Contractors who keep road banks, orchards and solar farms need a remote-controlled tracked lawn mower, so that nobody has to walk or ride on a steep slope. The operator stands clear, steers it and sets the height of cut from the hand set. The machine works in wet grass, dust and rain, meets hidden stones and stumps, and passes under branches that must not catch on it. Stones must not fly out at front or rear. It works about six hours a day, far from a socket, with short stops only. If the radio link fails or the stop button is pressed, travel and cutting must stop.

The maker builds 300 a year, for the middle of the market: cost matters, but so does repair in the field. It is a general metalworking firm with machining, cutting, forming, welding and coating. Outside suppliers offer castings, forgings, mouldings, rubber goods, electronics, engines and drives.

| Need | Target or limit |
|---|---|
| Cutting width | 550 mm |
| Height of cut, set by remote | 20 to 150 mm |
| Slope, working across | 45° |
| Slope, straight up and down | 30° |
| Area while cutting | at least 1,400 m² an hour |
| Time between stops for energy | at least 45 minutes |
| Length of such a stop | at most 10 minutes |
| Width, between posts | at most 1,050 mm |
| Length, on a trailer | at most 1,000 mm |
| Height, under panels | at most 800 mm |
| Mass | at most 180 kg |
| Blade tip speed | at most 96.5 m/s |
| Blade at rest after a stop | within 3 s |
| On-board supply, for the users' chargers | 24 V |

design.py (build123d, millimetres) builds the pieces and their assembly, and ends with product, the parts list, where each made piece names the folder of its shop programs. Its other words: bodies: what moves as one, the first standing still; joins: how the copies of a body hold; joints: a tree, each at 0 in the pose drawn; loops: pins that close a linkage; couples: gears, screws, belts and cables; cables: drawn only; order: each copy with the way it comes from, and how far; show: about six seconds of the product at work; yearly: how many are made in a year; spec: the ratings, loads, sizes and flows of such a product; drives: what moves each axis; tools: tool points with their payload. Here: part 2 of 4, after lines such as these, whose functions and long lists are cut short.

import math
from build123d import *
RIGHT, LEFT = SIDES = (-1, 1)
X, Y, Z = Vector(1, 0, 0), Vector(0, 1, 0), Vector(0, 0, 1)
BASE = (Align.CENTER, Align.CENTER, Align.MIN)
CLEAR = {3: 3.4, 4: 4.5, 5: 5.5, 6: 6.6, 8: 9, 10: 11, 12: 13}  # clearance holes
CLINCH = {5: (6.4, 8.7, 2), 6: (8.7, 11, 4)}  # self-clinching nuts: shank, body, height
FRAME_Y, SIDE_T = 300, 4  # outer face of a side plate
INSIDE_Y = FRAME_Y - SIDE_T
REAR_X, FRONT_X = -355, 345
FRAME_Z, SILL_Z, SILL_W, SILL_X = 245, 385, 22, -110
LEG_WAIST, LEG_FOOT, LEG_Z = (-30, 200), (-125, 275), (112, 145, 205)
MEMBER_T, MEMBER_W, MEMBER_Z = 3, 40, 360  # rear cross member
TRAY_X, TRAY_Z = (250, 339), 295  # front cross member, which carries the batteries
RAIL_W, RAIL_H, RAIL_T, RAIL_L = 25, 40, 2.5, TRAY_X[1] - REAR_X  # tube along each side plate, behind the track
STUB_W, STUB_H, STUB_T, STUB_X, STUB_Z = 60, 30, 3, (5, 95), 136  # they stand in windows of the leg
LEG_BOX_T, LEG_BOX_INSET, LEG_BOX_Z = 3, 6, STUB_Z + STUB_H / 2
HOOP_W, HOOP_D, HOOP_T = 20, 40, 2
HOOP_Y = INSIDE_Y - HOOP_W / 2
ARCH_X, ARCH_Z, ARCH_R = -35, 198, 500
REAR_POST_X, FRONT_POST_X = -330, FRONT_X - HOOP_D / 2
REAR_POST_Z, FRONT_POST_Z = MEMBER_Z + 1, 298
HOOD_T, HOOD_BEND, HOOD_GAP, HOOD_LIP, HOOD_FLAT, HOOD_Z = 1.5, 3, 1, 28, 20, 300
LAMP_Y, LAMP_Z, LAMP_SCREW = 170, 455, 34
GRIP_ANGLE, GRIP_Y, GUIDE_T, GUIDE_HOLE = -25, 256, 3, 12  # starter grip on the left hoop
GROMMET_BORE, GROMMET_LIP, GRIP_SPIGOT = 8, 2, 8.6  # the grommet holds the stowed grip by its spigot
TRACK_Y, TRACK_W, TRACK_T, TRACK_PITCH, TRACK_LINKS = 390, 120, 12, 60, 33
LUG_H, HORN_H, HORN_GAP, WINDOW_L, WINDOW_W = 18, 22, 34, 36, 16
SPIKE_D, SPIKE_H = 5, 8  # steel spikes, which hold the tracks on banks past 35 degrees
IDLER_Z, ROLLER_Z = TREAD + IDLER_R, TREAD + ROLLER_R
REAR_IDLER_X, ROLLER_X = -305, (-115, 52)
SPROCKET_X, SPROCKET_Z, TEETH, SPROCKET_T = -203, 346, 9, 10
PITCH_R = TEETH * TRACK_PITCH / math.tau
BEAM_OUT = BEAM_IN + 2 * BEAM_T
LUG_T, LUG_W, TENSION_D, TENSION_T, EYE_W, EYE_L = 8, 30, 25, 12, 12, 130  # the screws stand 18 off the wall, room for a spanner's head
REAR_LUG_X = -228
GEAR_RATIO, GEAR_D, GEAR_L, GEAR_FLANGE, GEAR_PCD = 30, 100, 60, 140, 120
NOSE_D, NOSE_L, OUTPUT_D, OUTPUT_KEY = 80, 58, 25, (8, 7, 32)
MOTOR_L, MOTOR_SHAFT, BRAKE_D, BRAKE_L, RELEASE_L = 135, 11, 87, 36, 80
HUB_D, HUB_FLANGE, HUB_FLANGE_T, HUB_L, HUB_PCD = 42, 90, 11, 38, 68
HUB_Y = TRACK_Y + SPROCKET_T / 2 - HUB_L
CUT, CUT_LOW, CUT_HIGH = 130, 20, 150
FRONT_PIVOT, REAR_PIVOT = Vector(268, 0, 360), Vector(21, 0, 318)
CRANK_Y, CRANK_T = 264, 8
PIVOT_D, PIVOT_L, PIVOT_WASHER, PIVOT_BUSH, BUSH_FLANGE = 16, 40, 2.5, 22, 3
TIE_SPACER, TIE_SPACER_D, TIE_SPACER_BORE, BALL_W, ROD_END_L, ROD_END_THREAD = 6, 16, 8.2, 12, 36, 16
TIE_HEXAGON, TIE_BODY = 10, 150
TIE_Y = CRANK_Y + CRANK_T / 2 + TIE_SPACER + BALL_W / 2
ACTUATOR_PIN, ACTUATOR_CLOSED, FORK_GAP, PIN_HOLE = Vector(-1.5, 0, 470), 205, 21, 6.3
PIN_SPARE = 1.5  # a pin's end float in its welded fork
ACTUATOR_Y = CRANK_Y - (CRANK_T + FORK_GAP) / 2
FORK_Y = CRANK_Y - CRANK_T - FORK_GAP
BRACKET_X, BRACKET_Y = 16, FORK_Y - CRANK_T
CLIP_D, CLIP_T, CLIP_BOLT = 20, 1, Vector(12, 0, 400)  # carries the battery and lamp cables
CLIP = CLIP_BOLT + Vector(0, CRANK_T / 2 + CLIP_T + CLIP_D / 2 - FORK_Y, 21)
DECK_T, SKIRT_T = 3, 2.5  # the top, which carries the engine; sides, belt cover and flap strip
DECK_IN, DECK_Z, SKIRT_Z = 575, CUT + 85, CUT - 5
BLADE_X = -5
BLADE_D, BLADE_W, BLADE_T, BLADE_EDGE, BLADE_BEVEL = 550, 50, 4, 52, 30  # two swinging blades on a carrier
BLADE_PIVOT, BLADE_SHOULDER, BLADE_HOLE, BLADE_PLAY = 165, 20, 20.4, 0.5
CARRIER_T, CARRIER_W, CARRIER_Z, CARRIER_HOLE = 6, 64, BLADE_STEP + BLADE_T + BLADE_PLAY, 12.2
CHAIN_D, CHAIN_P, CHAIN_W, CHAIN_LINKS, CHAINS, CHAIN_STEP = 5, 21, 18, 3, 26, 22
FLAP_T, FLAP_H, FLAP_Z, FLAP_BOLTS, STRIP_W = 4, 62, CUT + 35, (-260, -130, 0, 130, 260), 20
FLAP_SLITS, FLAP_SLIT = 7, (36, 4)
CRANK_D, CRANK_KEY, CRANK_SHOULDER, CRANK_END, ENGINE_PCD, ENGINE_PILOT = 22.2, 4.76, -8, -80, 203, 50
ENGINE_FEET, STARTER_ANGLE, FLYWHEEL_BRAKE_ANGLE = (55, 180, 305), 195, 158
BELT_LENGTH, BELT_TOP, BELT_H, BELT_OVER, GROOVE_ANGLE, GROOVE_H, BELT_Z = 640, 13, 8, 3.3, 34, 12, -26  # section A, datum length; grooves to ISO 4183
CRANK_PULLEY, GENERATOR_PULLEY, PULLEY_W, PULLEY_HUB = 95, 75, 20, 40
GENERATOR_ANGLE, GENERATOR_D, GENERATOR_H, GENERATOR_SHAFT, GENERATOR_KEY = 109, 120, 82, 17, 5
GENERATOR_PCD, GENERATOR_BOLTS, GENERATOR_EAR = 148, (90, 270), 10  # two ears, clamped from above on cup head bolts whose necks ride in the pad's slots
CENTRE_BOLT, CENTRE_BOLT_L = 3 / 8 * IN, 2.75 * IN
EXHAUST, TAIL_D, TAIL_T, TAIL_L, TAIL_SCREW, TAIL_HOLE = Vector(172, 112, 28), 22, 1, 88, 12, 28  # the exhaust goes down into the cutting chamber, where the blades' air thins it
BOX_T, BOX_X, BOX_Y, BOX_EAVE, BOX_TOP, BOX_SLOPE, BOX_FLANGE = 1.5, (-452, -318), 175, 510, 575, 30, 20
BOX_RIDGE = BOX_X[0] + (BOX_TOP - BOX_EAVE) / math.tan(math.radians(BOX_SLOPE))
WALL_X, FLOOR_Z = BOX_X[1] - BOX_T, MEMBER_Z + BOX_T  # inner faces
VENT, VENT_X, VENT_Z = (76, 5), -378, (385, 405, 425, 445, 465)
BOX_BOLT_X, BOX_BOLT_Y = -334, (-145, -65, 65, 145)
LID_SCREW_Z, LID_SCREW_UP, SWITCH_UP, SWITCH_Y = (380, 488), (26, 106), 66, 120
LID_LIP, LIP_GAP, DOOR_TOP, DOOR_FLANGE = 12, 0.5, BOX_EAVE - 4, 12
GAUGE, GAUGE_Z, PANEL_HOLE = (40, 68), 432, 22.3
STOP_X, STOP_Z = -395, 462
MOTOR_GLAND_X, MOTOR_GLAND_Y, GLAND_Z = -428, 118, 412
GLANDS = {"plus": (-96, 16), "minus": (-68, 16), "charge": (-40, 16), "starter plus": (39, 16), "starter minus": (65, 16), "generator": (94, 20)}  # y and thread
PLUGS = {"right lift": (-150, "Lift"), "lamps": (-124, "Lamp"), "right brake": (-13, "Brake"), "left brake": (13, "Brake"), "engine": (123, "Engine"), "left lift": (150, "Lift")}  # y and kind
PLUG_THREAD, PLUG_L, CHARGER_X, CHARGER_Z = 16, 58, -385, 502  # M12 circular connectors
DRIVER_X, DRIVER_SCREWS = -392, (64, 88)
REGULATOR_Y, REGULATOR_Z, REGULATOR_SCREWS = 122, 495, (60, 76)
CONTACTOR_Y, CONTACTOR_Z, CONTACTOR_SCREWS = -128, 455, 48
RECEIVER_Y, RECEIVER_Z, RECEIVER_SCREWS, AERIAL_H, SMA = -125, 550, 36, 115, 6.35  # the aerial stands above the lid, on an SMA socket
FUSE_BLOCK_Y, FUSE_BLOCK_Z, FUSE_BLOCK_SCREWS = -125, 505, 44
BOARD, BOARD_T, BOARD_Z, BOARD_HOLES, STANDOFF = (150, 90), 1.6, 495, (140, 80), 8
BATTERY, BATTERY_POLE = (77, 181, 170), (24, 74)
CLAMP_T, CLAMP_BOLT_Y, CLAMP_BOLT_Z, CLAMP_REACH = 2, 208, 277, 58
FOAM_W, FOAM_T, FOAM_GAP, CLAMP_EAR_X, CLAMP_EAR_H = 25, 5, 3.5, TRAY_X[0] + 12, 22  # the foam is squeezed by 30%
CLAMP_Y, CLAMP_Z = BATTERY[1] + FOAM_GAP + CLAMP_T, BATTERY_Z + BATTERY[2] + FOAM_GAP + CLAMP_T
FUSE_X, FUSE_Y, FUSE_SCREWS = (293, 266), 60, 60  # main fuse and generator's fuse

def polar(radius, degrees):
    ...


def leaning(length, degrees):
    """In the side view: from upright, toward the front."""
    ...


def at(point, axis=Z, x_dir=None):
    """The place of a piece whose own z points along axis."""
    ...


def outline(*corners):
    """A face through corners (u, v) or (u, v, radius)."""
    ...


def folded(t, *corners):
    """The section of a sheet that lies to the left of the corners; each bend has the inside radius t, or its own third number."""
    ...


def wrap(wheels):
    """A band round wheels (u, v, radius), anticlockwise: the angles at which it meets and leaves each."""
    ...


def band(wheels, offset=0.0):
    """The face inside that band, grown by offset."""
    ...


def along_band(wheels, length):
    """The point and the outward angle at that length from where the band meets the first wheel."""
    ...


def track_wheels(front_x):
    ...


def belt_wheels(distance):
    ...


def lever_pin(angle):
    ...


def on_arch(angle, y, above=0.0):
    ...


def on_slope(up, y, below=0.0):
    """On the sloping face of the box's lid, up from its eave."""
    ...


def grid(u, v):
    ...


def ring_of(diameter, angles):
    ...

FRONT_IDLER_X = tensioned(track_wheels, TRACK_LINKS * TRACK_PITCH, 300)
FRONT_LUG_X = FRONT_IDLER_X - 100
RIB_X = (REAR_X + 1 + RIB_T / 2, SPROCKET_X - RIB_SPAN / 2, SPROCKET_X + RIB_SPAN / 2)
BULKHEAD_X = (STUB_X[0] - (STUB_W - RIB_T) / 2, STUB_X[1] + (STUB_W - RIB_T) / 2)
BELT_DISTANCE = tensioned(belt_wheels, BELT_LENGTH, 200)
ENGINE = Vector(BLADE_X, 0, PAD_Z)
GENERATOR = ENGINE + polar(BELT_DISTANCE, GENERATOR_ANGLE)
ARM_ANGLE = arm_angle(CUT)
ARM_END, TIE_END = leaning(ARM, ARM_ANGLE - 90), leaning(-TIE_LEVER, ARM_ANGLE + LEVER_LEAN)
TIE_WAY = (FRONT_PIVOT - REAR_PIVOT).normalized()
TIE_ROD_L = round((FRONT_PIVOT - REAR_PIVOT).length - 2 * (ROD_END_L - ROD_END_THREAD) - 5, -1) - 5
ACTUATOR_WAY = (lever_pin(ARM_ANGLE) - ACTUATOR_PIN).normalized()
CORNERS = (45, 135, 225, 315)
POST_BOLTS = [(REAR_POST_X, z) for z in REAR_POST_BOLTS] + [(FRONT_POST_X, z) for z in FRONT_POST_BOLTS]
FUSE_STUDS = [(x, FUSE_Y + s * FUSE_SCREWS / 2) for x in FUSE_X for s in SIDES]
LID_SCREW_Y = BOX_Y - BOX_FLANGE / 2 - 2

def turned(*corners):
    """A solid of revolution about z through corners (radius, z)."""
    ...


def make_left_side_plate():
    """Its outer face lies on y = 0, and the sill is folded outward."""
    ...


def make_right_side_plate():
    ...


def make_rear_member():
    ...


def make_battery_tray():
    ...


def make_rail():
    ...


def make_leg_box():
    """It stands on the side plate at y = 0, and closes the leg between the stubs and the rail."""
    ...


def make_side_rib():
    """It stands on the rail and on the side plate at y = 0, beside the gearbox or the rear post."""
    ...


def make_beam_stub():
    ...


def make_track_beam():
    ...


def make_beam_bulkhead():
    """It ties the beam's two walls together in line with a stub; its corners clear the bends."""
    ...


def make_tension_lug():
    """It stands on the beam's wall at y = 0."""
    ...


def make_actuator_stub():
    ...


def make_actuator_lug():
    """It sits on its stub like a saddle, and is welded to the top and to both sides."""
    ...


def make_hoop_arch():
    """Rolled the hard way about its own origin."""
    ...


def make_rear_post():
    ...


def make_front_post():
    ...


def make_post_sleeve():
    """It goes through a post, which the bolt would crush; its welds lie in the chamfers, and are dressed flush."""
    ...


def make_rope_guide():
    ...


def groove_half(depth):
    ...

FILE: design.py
def make_front_flap():
    """Flat; its bolts lie along y = 0."""
    with BuildPart() as flap:
        with BuildSketch():
            with Locations((0, STRIP_W / 2)):
                RectangleRounded(DECK_IN, FLAP_H, 3, align=(Align.CENTER, Align.MAX))
            with Locations(*[(x, 0) for x in FLAP_BOLTS]):
                Circle(CLEAR[6] / 2, mode=Mode.SUBTRACT)
            with Locations((0, STRIP_W / 2 - FLAP_H)), GridLocations(DECK_IN / (FLAP_SLITS + 1), 0, FLAP_SLITS, 1):
                SlotOverall(2 * FLAP_SLIT[0], FLAP_SLIT[1], rotation=90, mode=Mode.SUBTRACT)
        extrude(amount=FLAP_T)
    return flap.part


def make_flap_strip():
    with BuildPart() as strip:
        with BuildSketch():
            RectangleRounded(DECK_IN, STRIP_W, 3)
            with Locations(*[(x, 0) for x in FLAP_BOLTS]):
                Circle(CLEAR[6] / 2, mode=Mode.SUBTRACT)
        extrude(amount=SKIRT_T)
    return strip.part


# Control box and battery clamp

def on_wall(y, z, depth=0.0):
    """On the inside of the box's front wall, facing the rear; its x points to the right and its y up."""
    return at((WALL_X - depth, y, z), -X, -Y)


def lid_screws(below):
    return [p for s in SIDES for p in [at((BOX_X[0] + below, s * LID_SCREW_Y, z), -X) for z in LID_SCREW_Z] + [on_slope(u, s * LID_SCREW_Y, below) for u in LID_SCREW_UP]]


WALL_SCREWS = [(REGULATOR_Y + u, REGULATOR_Z + v) for u, v in grid(*REGULATOR_SCREWS)] + [(y + s * step / 2, z) for y, z, step in (
    (CONTACTOR_Y, CONTACTOR_Z, CONTACTOR_SCREWS), (RECEIVER_Y, RECEIVER_Z, RECEIVER_SCREWS), (FUSE_BLOCK_Y, FUSE_BLOCK_Z, FUSE_BLOCK_SCREWS)) for s in SIDES]
FLOOR_SCREWS = [(DRIVER_X + u, v) for u, v in grid(*DRIVER_SCREWS)]


def make_control_box():
    """Floor and sides are folded from the front wall, and the slits between them drain it; lid and door screw to the sides' flanges."""
    t, bend = BOX_T, 2 * BOX_T
    rear, front = BOX_X
    low, high = MEMBER_Z + bend + 1, BOX_TOP - t - 0.5
    slope = on_slope(0, 0, t + bend)
    up = leaning(1, 90 - BOX_SLOPE)
    eave = slope.position + up * ((rear + t + bend - slope.position.X) / up.X)
    ridge = slope.position + up * ((high - slope.position.Z) / up.Z)
    with BuildPart() as box:
        with BuildSketch(Plane.XZ.offset(BOX_Y - t), Plane.XZ.offset(-BOX_Y)):
            add(outline((eave.X, FLOOR_Z - t), (front - 2 * bend, FLOOR_Z - t), (front - 2 * bend, low), (front - bend, low), (front - bend, high), (ridge.X, high), (eave.X, eave.Z)))
        extrude(amount=t)
        extrude(Plane.XY.offset(low) * folded(t, (front - bend, -BOX_Y), (front, -BOX_Y), (front, BOX_Y), (front - bend, BOX_Y)), high - low)
        extrude(Plane.XZ * folded(t, (rear + t + 0.5, MEMBER_Z), (front, MEMBER_Z), (front, low)), BOX_Y - bend - 1, both=True)
        for s in SIDES:
            corners = [(s * BOX_Y, -bend), (s * BOX_Y, 0), (s * (BOX_Y - BOX_FLANGE), 0)][::s]
            extrude(Plane((rear + t, 0, low), Y, Z) * folded(t, *corners), eave.Z - low - 4)
            extrude(Plane(on_slope(8, 0, t).position, Y, up) * folded(t, *corners), (ridge - slope.position).dot(up) - 12)
        with Locations(*lid_screws(t)):
            Hole(CLINCH[5][0] / 2, t)
        for s, heights in ((RIGHT, VENT_Z), (LEFT, VENT_Z[:3])):
            with BuildSketch(Plane.XZ.offset(-s * BOX_Y)):
                with Locations(*[(VENT_X, z) for z in heights]):
                    SlotOverall(*VENT)
            extrude(amount=t, both=True, mode=Mode.SUBTRACT)
        with Locations(at((STOP_X, BOX_Y, STOP_Z), Y)):
            Hole(PANEL_HOLE / 2, t)
        with Locations(at((CHARGER_X, BOX_Y, CHARGER_Z), Y)):
            Hole(PLUG_THREAD / 2 + 0.15, t)
        with BuildSketch(Plane.YZ.offset(front)):
            with Locations(*[(y, GLAND_Z) for y, _ in PLUGS.values()]):
                Circle(PLUG_THREAD / 2 + 0.15)
            for y, thread in GLANDS.values():
                with Locations((y, GLAND_Z)):
                    Circle(thread / 2 + 0.15)
            with Locations(*WALL_SCREWS):
                Circle(CLEAR[4] / 2)
            with Locations((RECEIVER_Y, RECEIVER_Z)):
                Circle(SMA / 2 + 0.3)
            with Locations(*[(u, BOARD_Z + v) for u, v in grid(*BOARD_HOLES)]):
                Circle(2.1)  # M3 clinch standoffs
        extrude(amount=-t, mode=Mode.SUBTRACT)
        with BuildSketch(Plane.XY.offset(MEMBER_Z)):
            with Locations(*[(MOTOR_GLAND_X, s * MOTOR_GLAND_Y) for s in SIDES]):
                Circle(10.15)
            with Locations(*[(BOX_BOLT_X, y) for y in BOX_BOLT_Y]):
                Circle(CLEAR[6] / 2)
            with Locations(*FLOOR_SCREWS):
                Circle(CLEAR[4] / 2)
        extrude(amount=t, mode=Mode.SUBTRACT)
    return box.part


def make_box_lid():
    """Its lips lead the rain over the front wall and over the door."""
    front, rear = BOX_X[1] + LIP_GAP + BOX_T, BOX_X[0] - LIP_GAP - BOX_T
    eave = BOX_EAVE - (BOX_X[0] - rear) * math.tan(math.radians(BOX_SLOPE))
    with BuildPart() as lid:
        extrude(Plane.XZ * folded(BOX_T, (front, BOX_TOP - LID_LIP), (front, BOX_TOP), (BOX_RIDGE, BOX_TOP), (rear, eave), (rear, eave - LID_LIP)), BOX_Y, both=True)
        with Locations(*[on_slope(u, s * LID_SCREW_Y) for s in SIDES for u in LID_SCREW_UP]):
            Hole(CLEAR[5] / 2, BOX_T)
        with Locations(*[on_slope(SWITCH_UP, s * SWITCH_Y) for s in SIDES]):
            Hole(PANEL_HOLE / 2, BOX_T)
    return lid.part


def make_box_door():
    """It slides down from under the lid's lip, and lays plugs, terminals and fuses open; a flange stiffens its top."""
    rear, bend_z, foot = BOX_X[0], DOOR_TOP - 2 * BOX_T, MEMBER_Z - 2
    half, relief = BOX_Y - BOX_FLANGE - 4, 3
    with BuildPart() as door:
        with BuildSketch(Plane.YZ.offset(rear)):
            with Locations((0, foot)):
                Rectangle(2 * BOX_Y, bend_z - foot, align=(Align.CENTER, Align.MIN))
            with Locations(*[(s * (half + relief / 2), bend_z) for s in SIDES]):
                Rectangle(relief, 2 * relief, mode=Mode.SUBTRACT)
            with Locations(*[(s * LID_SCREW_Y, z) for s in SIDES for z in LID_SCREW_Z]):
                Circle(CLEAR[5] / 2, mode=Mode.SUBTRACT)
            with Locations((0, GAUGE_Z)):
                RectangleRounded(*GAUGE, 1, mode=Mode.SUBTRACT)
        extrude(amount=BOX_T)
        extrude(Plane.XZ * folded(BOX_T, (rear + DOOR_FLANGE, DOOR_TOP), (rear, DOOR_TOP), (rear, bend_z)), half, both=True)
    return door.part


def make_battery_clamp():
    """It is set down in its slots until its foam presses the batteries down and together; its back shields them from the silencer."""
    t, rear, half = CLAMP_T, TRAY_X[0] - CLAMP_T, CLAMP_Y
    with BuildPart() as clamp:
        extrude(Plane.XZ * folded(t, (rear + CLAMP_REACH, CLAMP_Z), (rear, CLAMP_Z), (rear, CLAMP_Z - 2 * t)), half - 2 * t, both=True)
        with BuildSketch(Plane.YZ.offset(rear)):
            foot, wide = CLAMP_BOLT_Z - 14, CLAMP_BOLT_Y + 14
            add(outline((-wide, foot, 6), (wide, foot, 6), (wide, TRAY_Z, 6), (half - 2 * t, TRAY_Z + 40, 10), (half - 2 * t, CLAMP_Z - 2 * t),
                        (2 * t - half, CLAMP_Z - 2 * t), (2 * t - half, TRAY_Z + 40, 10), (-wide, TRAY_Z, 6)))
            with Locations(*[(s * CLAMP_BOLT_Y, CLAMP_BOLT_Z) for s in SIDES]):
                SlotCenterToCenter(6, CLEAR[6], rotation=90, mode=Mode.SUBTRACT)
        extrude(amount=t)
        for s in SIDES:
            corners = [(s * half, CLAMP_Z - CLAMP_EAR_H), (s * half, CLAMP_Z), (s * (half - 2 * t), CLAMP_Z)][::s]
            extrude(Plane.YZ.offset(CLAMP_EAR_X) * folded(t, *corners), rear + CLAMP_REACH - CLAMP_EAR_X)
        with Locations(*[(x, y, CLAMP_Z) for x, y in FUSE_STUDS]):
            Hole(2, t)  # M4 clinch studs
    return clamp.part


def make_battery_pad():
    """A tape along the clamp's top and down its ears, at its free thickness."""
    y, top, low = CLAMP_Y - CLAMP_T, CLAMP_Z - CLAMP_T, CLAMP_Z - CLAMP_EAR_H
    with BuildPart() as pad:
        extrude(Plane.YZ.offset(CLAMP_EAR_X) * outline((y, low), (y, top, CLAMP_T), (-y, top, CLAMP_T), (-y, low), (FOAM_T - y, low), (FOAM_T - y, top - FOAM_T), (y - FOAM_T, top - FOAM_T), (y - FOAM_T, low)), FOAM_W)
    return pad.part


def make_control_board():
    with BuildPart() as board:
        with BuildSketch():
            Rectangle(*BOARD)
            with Locations(*grid(*BOARD_HOLES)):
                Circle(1.6, mode=Mode.SUBTRACT)
        extrude(amount=BOARD_T)
    return board.part


# Bought: track and belt

def make_track():
    """Rubber on cords and steel cores: a window, three lugs, two spikes and two horns to each link."""
    wheels = track_wheels(FRONT_IDLER_X)
    first = PITCH_R * math.radians(90 - wrap(wheels)[0][0] % 360)

    def links(shift, offset, inward=False):
        places = [along_band(wheels, first + (k + shift) * TRACK_PITCH) for k in range(TRACK_LINKS)]
        return [at((p.X, 0, p.Y) + leaning(offset, 90 - a), leaning(-1 if inward else 1, 90 - a), leaning(1, 180 - a)) for p, a in places]

    sunk, edge = 3, TRACK_W / 2 - 0.5
    with BuildPart() as lug:
        with BuildSketch():
            with Locations((0, 0)):
                Rectangle(22, 50)
            with Locations((14, edge - 19), (14, 19 - edge)):
                Rectangle(32, 38)
        extrude(amount=LUG_H + sunk, taper=10)
    with BuildPart() as horns:
        with BuildSketch():
            with GridLocations(0, HORN_GAP + 17, 1, 2):
                Rectangle(24, 17)
        extrude(amount=HORN_H + sunk, taper=11)
    with BuildPart() as track:
        with BuildSketch(Plane.XZ):
            add(band(wheels, TRACK_T / 2))
            add(band(wheels, -TRACK_T / 2), mode=Mode.SUBTRACT)
        extrude(amount=TRACK_W / 2, both=True)
        with Locations(*links(0, 0)):
            Box(WINDOW_L, WINDOW_W, 2 * TRACK_T + 6, mode=Mode.SUBTRACT)
        with Locations(*[p * Pos(-5, 0) for p in links(0.5, TRACK_T / 2 - sunk)]):
            add(lug.part)
        with Locations(*links(0.5, sunk - TRACK_T / 2, True)):
            add(horns.part)
        split(bisect_by=Plane.XY)  # the lugs flatten on the floor
        spikes = [p * Pos(9, s * (edge - 19)) for p in links(0.5, TRACK_T / 2 + LUG_H - sunk) for s in SIDES]
        with Locations(*[p for p in spikes if (p * Pos(0, 0, SPIKE_H + sunk)).position.Z > 1]):  # the others have sunk into the ground
            Cone(SPIKE_D / 2, 1, SPIKE_H + sunk, align=BASE)
    return track.part


def make_v_belt():
    path = band(belt_wheels(BELT_DISTANCE)).outer_wire()
    with BuildPart() as belt:
        with BuildSketch(Plane((-CRANK_PULLEY / 2, 0, 0), -X, Y)) as section:
            add(outline((BELT_OVER, -groove_half(0)), (BELT_OVER, groove_half(0)), (BELT_OVER - BELT_H, groove_half(BELT_H)), (BELT_OVER - BELT_H, -groove_half(BELT_H))))
        sweep(path=path)
    return belt.part


# Bought: gearmotor; z = 0 is the flange's face, the output points to +z and the terminal box to +x

OUTPUT_SHOULDER = HUB_Y - INSIDE_Y
OUTPUT_END = OUTPUT_SHOULDER + HUB_L - 1
MOTOR_END = -GEAR_L - MOTOR_L
MOTOR_BOX_Z, MOTOR_BOX_X = -GEAR_L - 45, GEAR_D / 2 + 12


def make_gearbox_housing():
    with BuildPart() as housing:
        revolve(Plane.XZ * outline((15.05, NOSE_L), (NOSE_D / 2 - 1, NOSE_L), (NOSE_D / 2, NOSE_L - 1), (NOSE_D / 2, 0), (GEAR_FLANGE / 2, 0), (GEAR_FLANGE / 2, -12), (GEAR_D / 2, -12),
                                   (GEAR_D / 2, -GEAR_L), (9, -GEAR_L), (9, 6 - GEAR_L), (40, 6 - GEAR_L), (40, -6), (15.05, -6)), Axis.Z)
        with Locations(*ring_of(GEAR_PCD, CORNERS)):
            Hole(4, 12)
    return housing.part


def make_gearbox_output():
    """Planet carrier and shaft."""
    with BuildPart() as output:
        revolve(Plane.XZ * outline((0, OUTPUT_END), (OUTPUT_D / 2 - 1, OUTPUT_END), (OUTPUT_D / 2 - 0.005, OUTPUT_END - 1), (OUTPUT_D / 2 - 0.005, OUTPUT_SHOULDER), (15, OUTPUT_SHOULDER), (15, -6.1),
                                   (38, -6.1), (38, 8 - GEAR_L), (8.5, 8 - GEAR_L), (8.5, -20), (0, -20)), Axis.Z)
        with BuildSketch(Plane.YZ.offset(OUTPUT_D / 2 - 4)):
            with Locations((0, OUTPUT_SHOULDER + HUB_L / 2)):
                SlotOverall(OUTPUT_KEY[2], OUTPUT_KEY[0], rotation=90)
        extrude(amount=5, mode=Mode.SUBTRACT)
        with Locations((0, 0, OUTPUT_END)):
            Hole(5, 26)
    return output.part


def make_motor_stator():
    with BuildPart() as motor:
        revolve(Plane.XZ * outline((5.55, -GEAR_L), (GEAR_D / 2, -GEAR_L), (GEAR_D / 2, -GEAR_L - 10), (GEAR_D / 2 - 2, -GEAR_L - 10), (GEAR_D / 2 - 2, MOTOR_END + 22), (GEAR_D / 2, MOTOR_END + 22),
                                   (GEAR_D / 2, MOTOR_END, 3), (5.55, MOTOR_END), (5.55, MOTOR_END + 8), (42, MOTOR_END + 8), (42, MOTOR_END + 38), (33, MOTOR_END + 38), (33, -GEAR_L - 20),
                                   (42, -GEAR_L - 20), (42, -GEAR_L - 8), (5.55, -GEAR_L - 8)), Axis.Z)
        with BuildSketch(Plane.YZ.offset(GEAR_D / 2 - 7)):  # terminal box
            with Locations((0, MOTOR_BOX_Z)):
                RectangleRounded(44, 46, 5)
        extrude(amount=32)
        with Locations(at((MOTOR_BOX_X, 0, MOTOR_BOX_Z), Y)):
            Cylinder(10, 72)  # a cable entry on each side
    return motor.part


def make_motor_rotor():
    """Sun pinion, armature, commutator and the tail for the brake."""
    r = MOTOR_SHAFT / 2
    return turned((0, -21), (8, -21), (8, 1 - GEAR_L), (r, 1 - GEAR_L), (r, -GEAR_L - 8.1), (10, -GEAR_L - 8.1), (10, -GEAR_L - 20), (32, -GEAR_L - 20), (32, MOTOR_END + 38), (16, MOTOR_END + 38),
                  (16, MOTOR_END + 8.1), (r, MOTOR_END + 8.1), (r, MOTOR_END - 0.2), (30, MOTOR_END - 0.2), (30, MOTOR_END - 6), (r, MOTOR_END - 6), (r, MOTOR_END - 22), (0, MOTOR_END - 22))


def make_motor_brake():
    """Springs press its plate on the rotor's disc; the coil lifts it, or the lever on its end, which latches for towing."""
    end = MOTOR_END - BRAKE_L
    with BuildPart() as brake:
        revolve(Plane.XZ * outline((33, MOTOR_END), (BRAKE_D / 2, MOTOR_END), (BRAKE_D / 2, end, 2), (10, end), (10, end - 4), (0, end - 4), (0, MOTOR_END - 25), (10, MOTOR_END - 25),
                                   (10, MOTOR_END - 6.2), (33, MOTOR_END - 6.2)), Axis.Z)
        extrude(Plane.XY.offset(end - 7) * band([(0, 0, 10), (RELEASE_L, 0, 6)]), 3)  # the lever stands still
    return brake.part


# Bought: engine; z = 0 is its mounting face, and the cylinder points to +x

CYLINDER_Z, CASE_H, COWL_Z, COWL_TOP, ENGINE_H = 82, 140, 200, 272, 305
TANK_CAP = Vector(-72, 160, 236)
ROPE_EXIT = polar(98, 130) + Z * (COWL_TOP + 14)
STARTER_SEAT, STARTER_D, SOLENOID = Rot(0, 0, STARTER_ANGLE) * Pos(104, 0, 112), 56, Vector(-140, 0, 125)
STARTER_POSTS = {"plus": SOLENOID + Vector(-4, -7, 8), "minus": SOLENOID + Vector(-4, 7, 8), "coil": SOLENOID + Vector(8, 0, 8)}
TAIL_BOSS = EXHAUST + Vector(TAIL_D / 2 - 5.5, 0, -TAIL_SCREW)
ON_FLYWHEEL_BRAKE = Rot(0, 0, FLYWHEEL_BRAKE_ANGLE) * Pos(138, 0, CASE_H + 28)


def make_engine_block():
    with BuildPart() as block:
        revolve(Plane.XZ * outline((0, -4), (ENGINE_PILOT / 2, -4), (ENGINE_PILOT / 2, 0), (88, 0), (96, 44), (101, 44), (101, 56), (96, 56), (92, CASE_H, 14), (0, CASE_H)), Axis.Z)
        with BuildSketch():
            with Locations(*[Location(polar(ENGINE_PCD / 2 - 12, a), (0, 0, a)) for a in ENGINE_FEET]):
                SlotCenterToCenter(24, 26)
        extrude(amount=22)
        with Locations(at((70, 0, CYLINDER_Z), X)):
            Cylinder(42, 110, align=BASE)
        with BuildSketch(*[Plane.YZ.offset(100 + 10 * k) for k in range(8)]):  # cooling fins
            with Locations((0, CYLINDER_Z)):
                RectangleRounded(124, 108, 18)
        extrude(amount=3)
        with BuildSketch(Plane.YZ.offset(178)):  # head and rocker cover
            with Locations((0, CYLINDER_Z)):
                RectangleRounded(110, 100, 14)
        extrude(amount=16)
        with BuildSketch(Plane.YZ.offset(194)):
            with Locations((0, CYLINDER_Z)):
                RectangleRounded(86, 80, 16)
        extrude(amount=20, taper=10)
        with Locations(at((186, 0, CYLINDER_Z + 20), Y)):
            Cylinder(8, 144)  # inlet and exhaust stubs
        with Locations(at(polar(80, 250) + Z * 60, polar(1, 250) + Z)):
            Cylinder(11, 64, align=BASE)  # oil filler
        with Locations(STARTER_SEAT):
            Box(20, 30, 36, align=(Align.MAX, Align.CENTER, Align.CENTER))
        with Locations((0, 0, 20)):
            Cylinder(72, CASE_H - 36, align=BASE, mode=Mode.SUBTRACT)
        Hole(14.05)
        with Locations(*ring_of(ENGINE_PCD, ENGINE_FEET)):
            Cylinder(4, 22, align=BASE, mode=Mode.SUBTRACT)
    return block.part


def make_crankshaft():
    r = CRANK_D / 2 - 0.005
    with BuildPart() as shaft:
        revolve(Plane.XZ * outline((0, CRANK_END), (r - 1, CRANK_END), (r, CRANK_END + 1), (r, CRANK_SHOULDER), (14, CRANK_SHOULDER), (14, 20.1), (22, 20.1), (22, 44), (55, 44), (55, 110), (22, 110),
                                   (22, CASE_H - 16.1), (14, CASE_H - 16.1), (14, CASE_H + 12), (85, CASE_H + 12), (85, CASE_H + 50), (30, CASE_H + 56), (30, COWL_TOP - 20), (0, COWL_TOP - 20)), Axis.Z)
        with Locations((r, 0, CRANK_SHOULDER - 6)):
            Box(CRANK_KEY + 0.4, CRANK_KEY, 60, align=(Align.CENTER, Align.CENTER, Align.MAX), mode=Mode.SUBTRACT)
        with Locations(at((0, 0, CRANK_END), -Z)):
            Hole(CENTRE_BOLT / 2, 32)  # 3/8-24 UNF
    return shaft.part


def cowl_plan(radius, nose):
    return band([(0, 0, radius), (nose - 0.55 * radius, 0, 0.55 * radius)])


def make_fan_housing():
    with BuildPart() as housing:
        extrude(Plane.XY.offset(CASE_H) * cowl_plan(112, 190), COWL_Z - CASE_H)
        with Locations((0, 0, CASE_H + 4)):
            Cylinder(100, COWL_Z, align=BASE, mode=Mode.SUBTRACT)
        Hole(20)
    return housing.part


def make_engine_cowl():
    rows = [(COWL_Z, 130, 196), (COWL_Z + 22, 134, 200), (COWL_Z + 46, 129, 186), (COWL_TOP - 9, 118, 160), (COWL_TOP, 104, 130)]  # height, radius, nose
    with BuildPart() as cowl:
        loft([Plane.XY.offset(z) * cowl_plan(radius, nose) for z, radius, nose in rows])
        with Locations((0, 0, COWL_Z)):
            Cylinder(95, COWL_TOP - COWL_Z - 10, align=BASE, mode=Mode.SUBTRACT)
    return cowl.part


def make_recoil_starter():
    with BuildPart() as starter:
        revolve(Plane.XZ * outline((0, COWL_TOP), (96, COWL_TOP), (88, ENGINE_H - 4, 14), (44, ENGINE_H), (0, ENGINE_H)), Axis.Z)
        with Locations((0, 0, ENGINE_H)), PolarLocations(69, 24):
            Box(34, 7, 20, mode=Mode.SUBTRACT)  # air intake
        with Locations(at(ROPE_EXIT, polar(1, 130), Z)):
            Cylinder(7, 20, align=(Align.CENTER, Align.CENTER, Align.MAX))
    return starter.part


def make_starter_motor():
    """Its pinion meshes with the flywheel's ring inside the fan housing; the solenoid stands beside it."""
    with BuildPart() as starter:
        with Locations(STARTER_SEAT):
            Box(STARTER_D / 2, 30, 36, align=(Align.MIN, Align.CENTER, Align.CENTER))
            with Locations((STARTER_D / 2 + 1, 0, -4)):
                Cylinder(STARTER_D / 2, 116)
        with Locations(SOLENOID):
            Cylinder(15, 55, align=(Align.CENTER, Align.CENTER, Align.MAX))
        with Locations(*STARTER_POSTS.values()):
            Cylinder(3.5, 8, align=(Align.CENTER, Align.CENTER, Align.MAX))
        extrude(Plane.XY.offset(CASE_H) * cowl_plan(112, 190), COWL_Z - CASE_H, mode=Mode.SUBTRACT)
    return starter.part


def make_flywheel_brake():
    """A spring presses its shoe on the flywheel and closes a switch that earths the magneto; its solenoid lifts both."""
    with BuildPart() as brake:
        with Locations(ON_FLYWHEEL_BRAKE):
            Box(32, 36, 44, align=(Align.MAX, Align.CENTER, Align.CENTER))
        fillet(brake.edges(), 4)
        extrude(Plane.XY.offset(CASE_H) * cowl_plan(112, 190), COWL_Z - CASE_H, mode=Mode.SUBTRACT)
    return brake.part


def make_fuel_tank():
    with BuildPart() as tank:
        with BuildSketch(Plane.XY.offset(CASE_H - 14)):
            with Locations((-36, 138)):
                RectangleRounded(176, 116, 34)
        extrude(amount=COWL_Z - CASE_H + 14)
        fillet(tank.edges().group_by(Axis.Z)[0] + tank.edges().group_by(Axis.Z)[-1], 10)
        extrude(cowl_plan(112, 190), COWL_Z, mode=Mode.SUBTRACT)
        with Locations((TANK_CAP.X, TANK_CAP.Y, COWL_Z)):
            Cylinder(19, 16, align=BASE)
        with BuildSketch(Plane.XY.offset(COWL_Z + 16)):  # cap
            with Locations((TANK_CAP.X, TANK_CAP.Y)):
                Circle(27)
                with PolarLocations(30, 10):
                    Circle(5, mode=Mode.SUBTRACT)
        extrude(amount=TANK_CAP.Z - COWL_Z - 16)
    return tank.part


def make_air_cleaner():
    with BuildPart() as cleaner:
        with Locations((160, -92, CYLINDER_Z + 14)):
            Box(68, 40, 52)  # carburettor
        with Locations((140, -136, CYLINDER_Z + 40)):
            Box(124, 48, 120)
        fillet(cleaner.edges().group_by(Axis.Y)[0], 12)
    return cleaner.part


def make_silencer():
    with BuildPart() as silencer:
        with Locations((146, 112, CYLINDER_Z - 2)):
            Box(112, 80, 104)
        fillet(silencer.edges(), 16)
        with BuildSketch(Plane.XZ.offset(-152)):  # slots of the heat guard
            with Locations((146, CYLINDER_Z + 10)), GridLocations(14, 0, 5, 1):
                SlotOverall(40, 6, rotation=90)
        extrude(amount=4, mode=Mode.SUBTRACT)
        with Locations(at(EXHAUST, -Z)):  # outlet, with the spark arrester inside
            Cylinder(TAIL_D / 2 - TAIL_T - 0.1, 2 * TAIL_SCREW, align=BASE)
            Cylinder(TAIL_D / 2 - TAIL_T - 1.6, 2 * TAIL_SCREW, align=BASE, mode=Mode.SUBTRACT)
        with Locations(at(TAIL_BOSS, X)):
            Cylinder(4, 3.5, align=BASE)
            Cylinder(2, 5, align=BASE, mode=Mode.SUBTRACT)
    return silencer.part


def make_starter_grip():
    with BuildPart() as grip:
        with BuildSketch(Plane.XZ):
            add(outline((-8, 0), (8, 0), (10, 16, 8), (38, 18, 6), (38, 33, 7), (-38, 33, 7), (-38, 18, 6), (-10, 16, 8)))
        extrude(amount=9, both=True)
        revolve(Plane.XZ * outline((0, 0), (0, -10), (GRIP_SPIGOT / 2 - 1, -10), (GRIP_SPIGOT / 2, -7), (GRIP_SPIGOT / 2, 0)), Axis.Z)
    return grip.part


def make_grommet():
    """The panel lies under z = 0."""
    with BuildPart() as grommet:
        with Locations((0, 0, GROMMET_LIP / 2), (0, 0, -GUIDE_T - GROMMET_LIP / 2)):
            Cylinder(GUIDE_HOLE / 2 + GROMMET_LIP, GROMMET_LIP)
        fillet(grommet.edges(), 0.4 * GROMMET_LIP)
        Cylinder(GUIDE_HOLE / 2, GUIDE_T, align=(Align.CENTER, Align.CENTER, Align.MAX))
        Hole(GROMMET_BORE / 2)
    return grommet.part


# Bought: generator; z = 0 is its mounting face

GENERATOR_END = BELT_Z - PULLEY_W / 2 + 1
GENERATOR_ENTRY = Vector(38, 0, GENERATOR_H + 12)  # of its cable


def make_generator_stator():
    with BuildPart() as stator:
        revolve(Plane.XZ * outline((10.05, 0), (GENERATOR_D / 2, 0), (GENERATOR_D / 2, GENERATOR_H, 8), (0, GENERATOR_H), (0, GENERATOR_H - 8), (36, GENERATOR_H - 8), (36, 18), (10.05, 18)), Axis.Z)
        with Locations((0, 0, GENERATOR_H / 2 + 2)), PolarLocations(GENERATOR_D / 2, 24):
            Box(10, 7, GENERATOR_H - 36, mode=Mode.SUBTRACT)  # cooling ribs
        with BuildSketch():
            with Locations(*[Location(polar(GENERATOR_PCD / 2 - 10, a), (0, 0, a)) for a in GENERATOR_BOLTS]):
                SlotCenterToCenter(20, 22)
            with Locations(*ring_of(GENERATOR_PCD, GENERATOR_BOLTS)):
                Circle(CLEAR[8] / 2, mode=Mode.SUBTRACT)
        extrude(amount=GENERATOR_EAR)
        with Locations(GENERATOR_ENTRY):
            Cylinder(10, 12, align=(Align.CENTER, Align.CENTER, Align.MAX))
    return stator.part


def make_generator_rotor():
    r = GENERATOR_SHAFT / 2 - 0.005
    with BuildPart() as rotor:
        revolve(Plane.XZ * outline((0, GENERATOR_END), (r - 0.5, GENERATOR_END), (r, GENERATOR_END + 0.5), (r, CRANK_SHOULDER), (10, CRANK_SHOULDER), (10, 18.1), (35, 18.1), (35, GENERATOR_H - 8.1), (0, GENERATOR_H - 8.1)), Axis.Z)
        with BuildSketch(Plane.YZ.offset(GENERATOR_SHAFT / 2 - 3)):
            with Locations((0, BELT_Z + 4)):
                SlotOverall(20, GENERATOR_KEY, rotation=90)
        extrude(amount=4, mode=Mode.SUBTRACT)
        with Locations(at((0, 0, GENERATOR_END), -Z)):
            Hole(3, 18)
    return rotor.part


# Bought: linear actuator; the rear pin lies along y at the origin, and the rod points to +z

ACTUATOR_MOTOR = 38
ROD_TOP, ROD_TAP = 178, 28  # the eye screws into the rod


def make_actuator_housing():
    with BuildPart() as housing:
        with BuildSketch(Plane.XY.offset(16)):
            with Locations((-ACTUATOR_MOTOR / 2, 0)):
                SlotCenterToCenter(ACTUATOR_MOTOR, 42)
        extrude(amount=30)
        with Locations((-ACTUATOR_MOTOR, 0, 46)):
            Cylinder(18, 66, align=BASE)
        fillet(housing.edges().group_by(Axis.Z)[0] + housing.edges().group_by(Axis.Z)[-1], 3)
        with Locations((0, 0, 46)):
            Cylinder(16.5, 108, align=BASE)
        with Locations((0, 0, 154)):
            Cylinder(18, 12, align=BASE)  # wiper cap
        extrude(Plane.XZ * outline((-10, -10, 9), (10, -10, 9), (10, 16), (-10, 16)), 10, both=True)
        with Locations((-ACTUATOR_MOTOR, 0, 6)):
            Cylinder(5, 10, align=BASE)  # cable entry
        with Locations(at((0, 0, 0), Y)):
            Hole(PIN_HOLE / 2)
        with Locations((0, 0, 44)):
            Cylinder(10.1, ACTUATOR_CLOSED, align=BASE, mode=Mode.SUBTRACT)
    return housing.part


def make_actuator_rod():
    with BuildPart() as rod:
        with Locations((0, 0, 44)):
            Cylinder(10, ROD_TOP - 44, align=BASE)
        chamfer(rod.edges().group_by(Axis.Z)[-1], 1)
        with Locations((0, 0, ROD_TOP)):
            Hole(5, ROD_TAP)  # M10
    return rod.part


def make_actuator_eye():
    """It lies in the rod's place; half a turn shifts the range of cut by 1 mm."""
    with BuildPart() as eye:
        with Locations((0, 0, ACTUATOR_CLOSED - 12)):
            Cylinder(10, 22, align=BASE)
        chamfer(eye.edges().group_by(Axis.Z)[-1], 2)
        with Locations((0, 0, ROD_TOP - 20)):
            Cylinder(5, ACTUATOR_CLOSED - ROD_TOP + 10, align=BASE)
        with Locations(at((0, 0, ACTUATOR_CLOSED), Y)):
            Hole(PIN_HOLE / 2)
    return eye.part


# Bought: electrical units, each with its mounting face on z = 0

def make_battery():
    with BuildPart() as battery:
        with BuildSketch():
            RectangleRounded(*BATTERY[:2], 4)
        extrude(amount=BATTERY[2])
        fillet(battery.edges().group_by(Axis.Z)[-1], 2.5)
        with Locations(*[(BATTERY_POLE[0], s * BATTERY_POLE[1], BATTERY[2]) for s in SIDES]):
            Cylinder(7, 12, align=BASE)  # poles with their screws and boots
    return battery.part


def unit(size, screws, posts=(), post_d=8, post_h=8):
    """A closed module with tapped M4 holes below and terminals on top."""
    with BuildPart() as part:
        with BuildSketch():
            RectangleRounded(*size[:2], 3)
        extrude(amount=size[2])
        for u, v in posts:
            with Locations((u, v, size[2])):
                Cylinder(post_d / 2, post_h, align=BASE)
        with Locations(*screws):
            Cylinder(2, 9, align=BASE, mode=Mode.SUBTRACT)
    return part.part


DRIVER_POSTS = {"right motor": (-18, -34), "plus": (-18, -12), "minus": (-18, 12), "left motor": (-18, 34), "return": (4, 0), "signal": (26, 0)}
REGULATOR_POSTS = {"generator": (0, -26), "plus": (26, 8), "minus": (26, -10)}
CONTACTOR_POSTS = {"in": (-14, 4), "out": (14, 4), "coil": (0, -12)}
FUSE_BLOCK_POSTS = {"in": (-6, -8), "board": (-21, -8), "battery": (-6, 8), "charger": (-21, 8)}


def make_motor_driver():
    with BuildPart() as driver:
        add(unit((76, 100, 18), grid(*DRIVER_SCREWS), DRIVER_POSTS.values(), 12))
        with Locations((0, 0, 18)), GridLocations(7, 92, 10, 2):
            Box(3, 8, 16, align=BASE)  # heat sinks
        with Locations(*[(12, s * 22, 18) for s in SIDES]):
            Cylinder(9, 18, align=BASE)  # capacitors
    return driver.part


def make_regulator():
    with BuildPart() as regulator:
        add(unit((74, 90, 20), grid(*REGULATOR_SCREWS), REGULATOR_POSTS.values(), 12, 6))
        with Locations((-12, 14, 20)), GridLocations(7, 0, 6, 1):
            Box(2.5, 52, 10, align=BASE)
    return regulator.part


def make_contactor():
    return unit((60, 38, 34), [(s * CONTACTOR_SCREWS / 2, 0) for s in SIDES], CONTACTOR_POSTS.values())


def make_receiver():
    with BuildPart() as receiver:
        add(unit((48, 26, 14), [(s * RECEIVER_SCREWS / 2, 0) for s in SIDES], [(-14, 0)], 8, 4))
        Cylinder(SMA / 2, 10, align=(Align.CENTER, Align.CENTER, Align.MAX))  # the aerial's socket stands out through the wall
    return receiver.part


def make_aerial():
    """Its nut screws on along z, and its whip points to +x."""
    with BuildPart() as aerial:
        Cylinder(4.5, 20, align=BASE)
        Cylinder(SMA / 2, 6, align=BASE, mode=Mode.SUBTRACT)
        with Locations(at((0, 0, 15), X)):
            Cylinder(2.5, AERIAL_H, align=BASE)
    return aerial.part


def make_fuse_block():
    with BuildPart() as block:
        add(unit((56, 30, 16), [(s * FUSE_BLOCK_SCREWS / 2, 0) for s in SIDES], FUSE_BLOCK_POSTS.values(), 6, 6))
        with Locations((13, 0, 16)), GridLocations(0, 16, 1, 2):
            Box(19, 5, 7, align=BASE)  # two blade fuses
    return block.part


def make_panel_socket():
    """IEC 61076-2-101, M12; its flange lies on the panel at z = 0."""
    r = PLUG_THREAD / 2
    return turned((0, -19), (5, -19), (5, -15), (r, -15), (r, 0), (10, 0), (10, 4), (6, 4), (6, -5.5), (0, -5.5))


def make_plug():
    """It stands in that socket, with its coupling nut screwed home."""
    return turned((0, -4.5), (5.5, -4.5), (6, -4), (6, 4), (10, 4), (10, 18), (9.5, 18), (9.5, 46), (6, PLUG_L), (0, PLUG_L))


def make_fuse_holder():
    with BuildPart() as holder:
        with BuildSketch():
            RectangleRounded(26, FUSE_SCREWS + 16, 4)
        extrude(amount=4)
        Box(22, FUSE_SCREWS - 16, 20, align=BASE)
        with Locations(*[(0, s * FUSE_SCREWS / 2) for s in SIDES]):
            Hole(CLEAR[4] / 2)
    return holder.part


BARREL_L, CONTACTS_L, ISOLATOR_L = 16, 20, 38


def panel_body(collar_d, collar_h):
    """The threaded barrel of a 22 mm panel switch, with its collar, and the case of its contacts behind."""
    return turned((0, -BARREL_L - CONTACTS_L), (10, -BARREL_L - CONTACTS_L), (10, -BARREL_L), (11, -BARREL_L), (11, 0), (collar_d / 2, 0), (collar_d / 2, collar_h, 1.5), (0, collar_h))

def make_isolator():
    """Its case lies behind the panel, and its threaded neck stands through it."""
    with BuildPart() as isolator:
        with BuildSketch(Plane.XY.offset(-BOX_T)):
            RectangleRounded(44, 30, 3)
        extrude(amount=BOX_T - ISOLATOR_L)
        with Locations((0, 0, -BOX_T)):
            Cylinder(11, BOX_T + 7, align=BASE)
    return isolator.part


def make_isolator_knob():
    """With the collar that screws on the neck."""
    with BuildPart() as knob:
        revolve(Plane.XZ * outline((11, 0), (23, 0), (23, 5, 1.5), (13, 5), (13, 10), (0, 10), (0, 8), (11, 8)), Axis.Z)
        extrude(Plane.XY.offset(9) * outline((-20, -5, 4), (20, -5, 4), (20, 5, 4), (-20, 5, 4)), 10)
    return knob.part


def make_start_button():
    with BuildPart() as button:
        add(panel_body(34, 5))
        with Locations((0, 0, 5)):
            Cylinder(11, 3, align=BASE)
    return button.part


def make_stop_button():
    with BuildPart() as button:
        add(panel_body(30, 11))
        revolve(Plane.XZ * outline((0, 11), (9, 11), (9, 20), (20, 22), (20, 34, 6), (0, 38)), Axis.Z)
    return button.part


def make_cable_clip():
    """Its bolt hole lies along z at the origin, and its loop along x."""
    reach = CLIP.Z - CLIP_BOLT.Z
    with BuildPart() as clip:
        with BuildSketch(Plane.YZ):
            with Locations((-reach, CLIP_T + CLIP_D / 2)):
                Circle(CLIP_D / 2 + CLIP_T)
            add(outline((-reach, 0), (8, 0), (8, 2 * CLIP_T), (-reach, 2 * CLIP_T)))
            with Locations((-reach, CLIP_T + CLIP_D / 2)):
                Circle(CLIP_D / 2, mode=Mode.SUBTRACT)
        extrude(amount=7.5, both=True)
        Hole(CLEAR[6] / 2)
    return clip.part


def make_panel_nut():
    return hexagon(28, 6, 22)


def make_battery_gauge():
    with BuildPart() as gauge:
        with BuildSketch():
            RectangleRounded(GAUGE[0] + 8, GAUGE[1] + 8, 3)
        extrude(amount=3)
        with BuildSketch(Plane.XY.offset(3)):
            RectangleRounded(GAUGE[0] - 20, GAUGE[1] - 14, 2)
        extrude(amount=-1, mode=Mode.SUBTRACT)
        with BuildSketch():
            RectangleRounded(GAUGE[0] - 0.4, GAUGE[1] - 0.4, 1)
        extrude(amount=-14)
        for s in SIDES:  # catches behind the panel
            extrude(Plane.YZ * outline((s * (GAUGE[1] / 2 - 0.2), -BOX_T), (s * (GAUGE[1] / 2 + 0.5), -BOX_T), (s * (GAUGE[1] / 2 - 0.2), -9)), 5, both=True)
    return gauge.part


def make_headlamp():
    with BuildPart() as lamp:
        with BuildSketch():
            RectangleRounded(100, 44, 10)
        extrude(amount=20, taper=5)
        with Locations(*[(s * LAMP_SCREW, 0) for s in SIDES]):
            Cylinder(2.5, 12, align=BASE, mode=Mode.SUBTRACT)
        Cylinder(5.5, 5, align=(Align.CENTER, Align.CENTER, Align.MAX))  # cable sleeve
    return lamp.part


def make_lamp_lens():
    with BuildPart() as lens:
        with BuildSketch(Plane.XY.offset(20)):
            RectangleRounded(88, 32, 6)
        extrude(amount=3, taper=20)
    return lens.part


GLAND_SIZES = {16: (19, 23, 10, 22), 20: (25, 27, 13, 26)}  # spanner, height, bore, locknut


def make_gland(thread):
    spanner, height, bore, _ = GLAND_SIZES[thread]
    with BuildPart() as gland:
        add(hexagon(spanner, 0.65 * height, bore))
        revolve(Plane.XZ * outline((bore / 2, -8), (thread / 2, -8), (thread / 2, 0), (0.48 * spanner, 0), (0.48 * spanner, height, 0.2 * spanner), (bore / 2, height)), Axis.Z)
    return gland.part


# Bought: fasteners, bearings and small parts

FLANGED = {6: (10, 6.6, 14.2), 8: (13, 8.1, 18), 10: (15, 9.2, 22.3)}  # DIN 6921 and 6923: spanner, head, flange


def hexagon(spanner, height, bore=0.0):
    with BuildPart() as part:
        Cylinder(0.578 * spanner, height, align=BASE)
        chamfer(part.edges().group_by(Axis.Z)[-1], 0.07 * spanner)
        with BuildSketch():
            RegularPolygon(spanner / 2, 6, major_radius=False)
        extrude(amount=height, mode=Mode.INTERSECT)
        if bore:
            Hole(bore / 2)
    return part.part


def shank(d, length):
    return turned((0, 0), (0, -length), (0.42 * d, -length), (d / 2, 0.08 * d - length), (d / 2, 0))


def flange_head(d, height):
    spanner, _, flange = FLANGED[d]
    with BuildPart() as head:
        add(hexagon(spanner, height))
        add(turned((0, 0), (flange / 2, 0), (flange / 2, 1.2), (0.45 * spanner, 2.4), (0, 2.4)))
    return head.part


def make_flange_bolt(d, length):
    with BuildPart() as bolt:
        add(flange_head(d, FLANGED[d][1]))
        add(shank(d, length))
    return bolt.part


def make_flange_nut(d):
    with BuildPart() as nut:
        add(flange_head(d, d))
        Hole(d / 2)
    return nut.part


def make_hexagon_bolt(d, length, spanner, head):
    with BuildPart() as bolt:
        add(hexagon(spanner, head))
        add(shank(d, length))
    return bolt.part


def make_button_screw(d, length):
    with BuildPart() as screw:
        add(turned((0, 0), (0.95 * d, 0), (0.95 * d, 0.55 * d, 0.45 * d), (0, 0.55 * d)))
        add(shank(d, length))
        with BuildSketch(Plane.XY.offset(0.55 * d)):
            RegularPolygon(0.31 * d, 6, major_radius=False)
        extrude(amount=-0.35 * d, mode=Mode.SUBTRACT)
    return screw.part


def make_shoulder_screw(d, length, thread, thread_l, head_d, head_h):
    """ISO 7379; the shoulder's end lies on z = 0."""
    with BuildPart() as screw:
        add(turned((0, 0), (d / 2 - 0.02, 0), (d / 2 - 0.02, length), (head_d / 2, length), (head_d / 2, length + head_h, 0.8), (0, length + head_h)))
        add(shank(thread, thread_l))
        with BuildSketch(Plane.XY.offset(length + head_h)):
            RegularPolygon(d / 4, 6, major_radius=False)
        extrude(amount=-0.6 * head_h, mode=Mode.SUBTRACT)
    return screw.part


def make_cup_bolt():
    """ISO 8678, M8 x 25, with a square neck."""
    with BuildPart() as bolt:
        add(turned((0, 0), (9.15, 0), (9.15, 4.8, 4.5), (0, 4.8)))
        add(shank(8, 25))
        Box(8.3, 8.3, 3, align=(Align.CENTER, Align.CENTER, Align.MAX))
    return bolt.part


def make_blade_pin():
    """A shoulder bolt with a flat head and a socket; the shoulder's end lies on z = 0."""
    length = BLADE_T + BLADE_PLAY
    with BuildPart() as pin:
        add(turned((0, 0), (BLADE_SHOULDER / 2, 0), (BLADE_SHOULDER / 2, length), (14, length), (14, length + 4, 2), (0, length + 4)))
        add(shank(12, 22))
        with BuildSketch(Plane.XY.offset(length + 4)):
            RegularPolygon(4, 6, major_radius=False)
        extrude(amount=-5, mode=Mode.SUBTRACT)
    return pin.part


def make_eye_bolt():
    """DIN 444: the eye's axis is z, and the shank points to +x."""
    with BuildPart() as bolt:
        Cylinder(10, EYE_W)
        with Locations(at((0, 0, 0), X)):
            Cylinder(5, EYE_L, align=BASE)
        Hole(5.1)
    return bolt.part


def make_flanged_bush(bore, outside, length):
    return turned((bore / 2, BUSH_FLANGE), (bore / 2, BUSH_FLANGE - length), (outside / 2 - 0.4, BUSH_FLANGE - length), (outside / 2, BUSH_FLANGE - length + 0.4), (outside / 2, 0), (outside / 2 + 3, 0), (outside / 2 + 3, BUSH_FLANGE))


def make_key(width, height, length, round_ends=True):
    """It lies along z, and stands on x = 0."""
    with BuildPart() as key:
        with BuildSketch(Plane.YZ):
            SlotOverall(length, width, rotation=90) if round_ends else Rectangle(width, length)
        extrude(amount=height)
    return key.part


def make_rod_end():
    """The bore lies along y, and the shank points to -z."""
    with BuildPart() as end:
        with Locations(at((0, 0, 0), Y)):
            Cylinder(11, 9)
        with Locations((0, 0, -ROD_END_L)):
            Cylinder(6.25, ROD_END_L - 9.5, align=BASE)
            add(hexagon(14, 5))
            Cylinder(4, ROD_END_THREAD, align=BASE, mode=Mode.SUBTRACT)
        Sphere(7.97, mode=Mode.SUBTRACT)
    return end.part


def make_rod_end_ball():
    with BuildPart() as ball:
        Sphere(7.94)
        Box(16, 16, BALL_W, mode=Mode.INTERSECT)
        Hole(4.01)
    return ball.part


def make_rod(d, length):
    with BuildPart() as rod:
        Cylinder(d / 2, length, align=(Align.CENTER, Align.CENTER, Align.MAX))
    return rod.part


def make_tie_rod():
    """A turnbuckle along z; a spanner grips it between the hangers."""
    with BuildPart() as rod:
        Cylinder(4, TIE_ROD_L)
        with BuildSketch():
            RegularPolygon(TIE_HEXAGON / 2, 6, major_radius=False)
        extrude(amount=TIE_BODY / 2, both=True)
    return rod.part


FORK_W = 2 * CRANK_T + FORK_GAP


def make_clevis_pin():
    groove = -FORK_W - PIN_SPARE
    return turned((0, 2), (5, 2), (5, 0), (2.98, 0), (2.98, groove), (2, groove), (2, groove - 0.75), (2.98, groove - 0.75), (2.98, groove - 3), (2.4, groove - 3.5), (0, groove - 3.5))


def make_e_clip():
    with BuildPart() as clip:
        with BuildSketch():
            Circle(4.6)
            Circle(2, mode=Mode.SUBTRACT)
            Rectangle(5, 3.4, align=(Align.MIN, Align.CENTER), mode=Mode.SUBTRACT)
        extrude(amount=0.7)
    return clip.part


def make_chain():
    """It hangs from the inside of its first link, which lies in the side view."""
    r = (CHAIN_W - CHAIN_D) / 2
    with BuildPart() as link:
        with BuildSketch():
            with Locations((r, 0)):
                Circle(CHAIN_D / 2)
        sweep(path=Plane.XZ * band([(0, way * ((CHAIN_P + CHAIN_D) / 2 - r), r) for way in (-1, 1)]).outer_wire())
    return Part([Location((0, 0, -CHAIN_P / 2 - k * (CHAIN_P - 0.02)), (0, 0, 90 * (k % 2))) * link.part.solid() for k in range(CHAIN_LINKS)])


def make_rivet_nut():
    return turned((2.8, HOOD_GAP), (2.8, -6.5), (2.5, -6.5), (2.5, -12), (3.5, -12), (3.5, 0), (5, 0), (5, HOOD_GAP))


def make_clinch_stud():
    return turned((0, 0), (2, 0), (2, 11.5), (1.55, 12), (0, 12))


def make_clinch_nut(d):
    shank_d, body, height = CLINCH[d]
    return turned((d / 2, -0.9), (shank_d / 2, -0.9), (shank_d / 2, 0), (body / 2, 0), (body / 2, height), (d / 2, height))


def make_locknut(d, spanner, height):
    """ISO 7040."""
    metal = round(0.75 * height, 1)
    with BuildPart() as nut:
        add(hexagon(spanner, metal, d))
        add(turned((d / 2, metal), (0.465 * spanner, metal), (0.4 * spanner, height), (d / 2, height)))
    return nut.part


# Places that several copies share

WHEELS = [(s, x, z) for s in SIDES for x, z in ((REAR_IDLER_X, IDLER_Z), *[(x, ROLLER_Z) for x in ROLLER_X], (FRONT_IDLER_X, IDLER_Z))]
IDLERS, ROLLERS = [w for w in WHEELS if w[2] == IDLER_Z], [w for w in WHEELS if w[2] == ROLLER_Z]
TENSIONERS = [(s, x, wall, REAR_LUG_X if x < 0 else FRONT_LUG_X) for s, x, _ in IDLERS for wall in SIDES]
PIVOTS = [(s, pivot) for s in SIDES for pivot in (FRONT_PIVOT, REAR_PIVOT)]
ACTUATOR_PINS = [(s, pin) for s in SIDES for pin in (ACTUATOR_PIN, lever_pin(ARM_ANGLE))]
EYE_Y = BEAM_OUT / 2 + TENSION_T + EYE_W / 2
CHAIN_ROD_L = DECK_IN + 2 * SKIRT_T + 20


def on_axle(place, y, way=1):
    s, x, z = place
    return at((x, s * TRACK_Y + y, z), Y * way)


def on_drive(s, y):
    return at((SPROCKET_X, s * y, SPROCKET_Z), Y * s, Z)


def on_crank(s, pivot, y):
    return Location(pivot + Y * s * y, (0, ARM_ANGLE, 0))


def on_actuator(s, out=0.0):
    return at(ACTUATOR_PIN + Y * s * ACTUATOR_Y + ACTUATOR_WAY * out, ACTUATOR_WAY, Y.cross(ACTUATOR_WAY))


def on_tie(s, pivot, along):
    """On a tie rod, along from one ball toward the other; z points back at the ball."""
    way = TIE_WAY if pivot is FRONT_PIVOT else -TIE_WAY
    return at(pivot + TIE_END + Y * s * TIE_Y - way * along, way, Y.cross(way))


def on_lamp(s):
    return at((FRONT_X + HOOD_GAP + HOOD_T, s * LAMP_Y, LAMP_Z), X)


ON_ENGINE = Location(ENGINE)
ON_GENERATOR = Location(GENERATOR, (0, 0, GENERATOR_ANGLE))
ON_BLADE = Location((BLADE_X, 0, CUT))
ON_CARRIER = ON_BLADE * Pos(0, 0, CARRIER_Z)
BLADE_PLACES = [ON_BLADE * Rot(0, 0, a) * Pos(BLADE_PIVOT, 0) for a in (0, 180)]
ON_TAIL = ON_ENGINE * Pos(EXHAUST)
ON_BOARD = on_wall(0, BOARD_Z, STANDOFF - BOX_T)
ON_GRIP = on_arch(GRIP_ANGLE, GRIP_Y) * Rot(0, 0, 90)
ON_STOP = at((STOP_X, BOX_Y, STOP_Z), Y)
ON_CLIP = at(CLIP_BOLT + Y * (CRANK_T / 2 - FORK_Y), Y)
ON_GAUGE = at((BOX_X[0], 0, GAUGE_Z), -X, -Y)
PANEL_SWITCHES = [on_slope(SWITCH_UP, s * SWITCH_Y) for s in SIDES] + [ON_STOP]
GLAND_PLACES = [(at((BOX_X[1], y, GLAND_Z), X), thread) for y, thread in GLANDS.values()] + [(at((MOTOR_GLAND_X, s * MOTOR_GLAND_Y, MEMBER_Z), -Z), 20) for s in SIDES]
SOCKET_PLACES = [(at((BOX_X[1], y, GLAND_Z), X), kind) for y, kind in PLUGS.values()] + [(at((CHARGER_X, BOX_Y, CHARGER_Z), Y), "Charging")]
FLIP = Rot(180, 0, 0)


def sockets(kind):
    return [place for place, its_kind in SOCKET_PLACES if its_kind == kind]


def copies(piece, places):
    return [place * piece for place in places]


if __name__ == "__main__":
    assembly = Compound(children=[
        Location((0, -FRAME_Y, 0)) * make_right_side_plate(),  # Right side plate-1
        Location((0, FRAME_Y, 0)) * make_left_side_plate(),  # Left side plate-1
        Location() * make_rear_member(),  # Rear member-1
        Location() * make_battery_tray(),  # Battery tray-1
        *copies(make_rail(), [at((REAR_X, s * (FRAME_Y + RAIL_W / 2), FRAME_Z + RAIL_H / 2), X) for s in SIDES]),  # Rail
        *copies(make_leg_box(), [at((sum(LEG_WAIST) / 2, s * FRAME_Y, LEG_BOX_Z), Z, X * s) for s in SIDES]),  # Leg box
        *copies(make_side_rib(), [at((x, s * FRAME_Y, FRAME_Z + RAIL_H), Z, X * s) for s in SIDES for x in RIB_X]),  # Side rib
        *copies(make_beam_stub(), [at((x, s * INSIDE_Y, STUB_Z), Y * s) for s in SIDES for x in STUB_X]),  # Beam stub
        *copies(make_track_beam(), [Location((0, s * TRACK_Y, 0)) for s in SIDES]),  # Track beam
        *copies(make_beam_bulkhead(), [Location((x, s * TRACK_Y, 0)) for s in SIDES for x in BULKHEAD_X]),  # Beam bulkhead
        *copies(make_tension_lug(), [at((lug, s * TRACK_Y + wall * BEAM_OUT / 2, IDLER_Z), Z * wall) for s, x, wall, lug in TENSIONERS]),  # Tension lug
        *copies(make_actuator_stub(), [at((BRACKET_X, s * BRACKET_Y, SILL_Z - 5 - HOOP_W / 2), Y * s) for s in SIDES]),  # Actuator stub
        *copies(make_actuator_lug(), [Location(ACTUATOR_PIN + Y * s * y) for s in SIDES for y in (FORK_Y, CRANK_Y)]),  # Actuator lug
        *copies(make_hoop_arch(), [Location((ARCH_X, s * HOOP_Y, ARCH_Z)) for s in SIDES]),  # Hoop arch
        *copies(make_rear_post(), [Location((REAR_POST_X, s * HOOP_Y, REAR_POST_Z)) for s in SIDES]),  # Rear post
        *copies(make_front_post(), [Location((FRONT_POST_X, s * HOOP_Y, FRONT_POST_Z)) for s in SIDES]),  # Front post
        *copies(make_post_sleeve(), [at((x, s * INSIDE_Y, z), Y * -s) for s in SIDES for x, z in POST_BOLTS]),  # Post sleeve
        ON_GRIP * Rot(0, 0, 180) * make_rope_guide(),  # Rope guide-1
        ON_GRIP * Pos(0, 0, GUIDE_T) * make_grommet(),  # Grommet-1
        ON_GRIP * Pos(0, 0, GUIDE_T + GROMMET_LIP) * make_starter_grip(),  # Starter grip-1
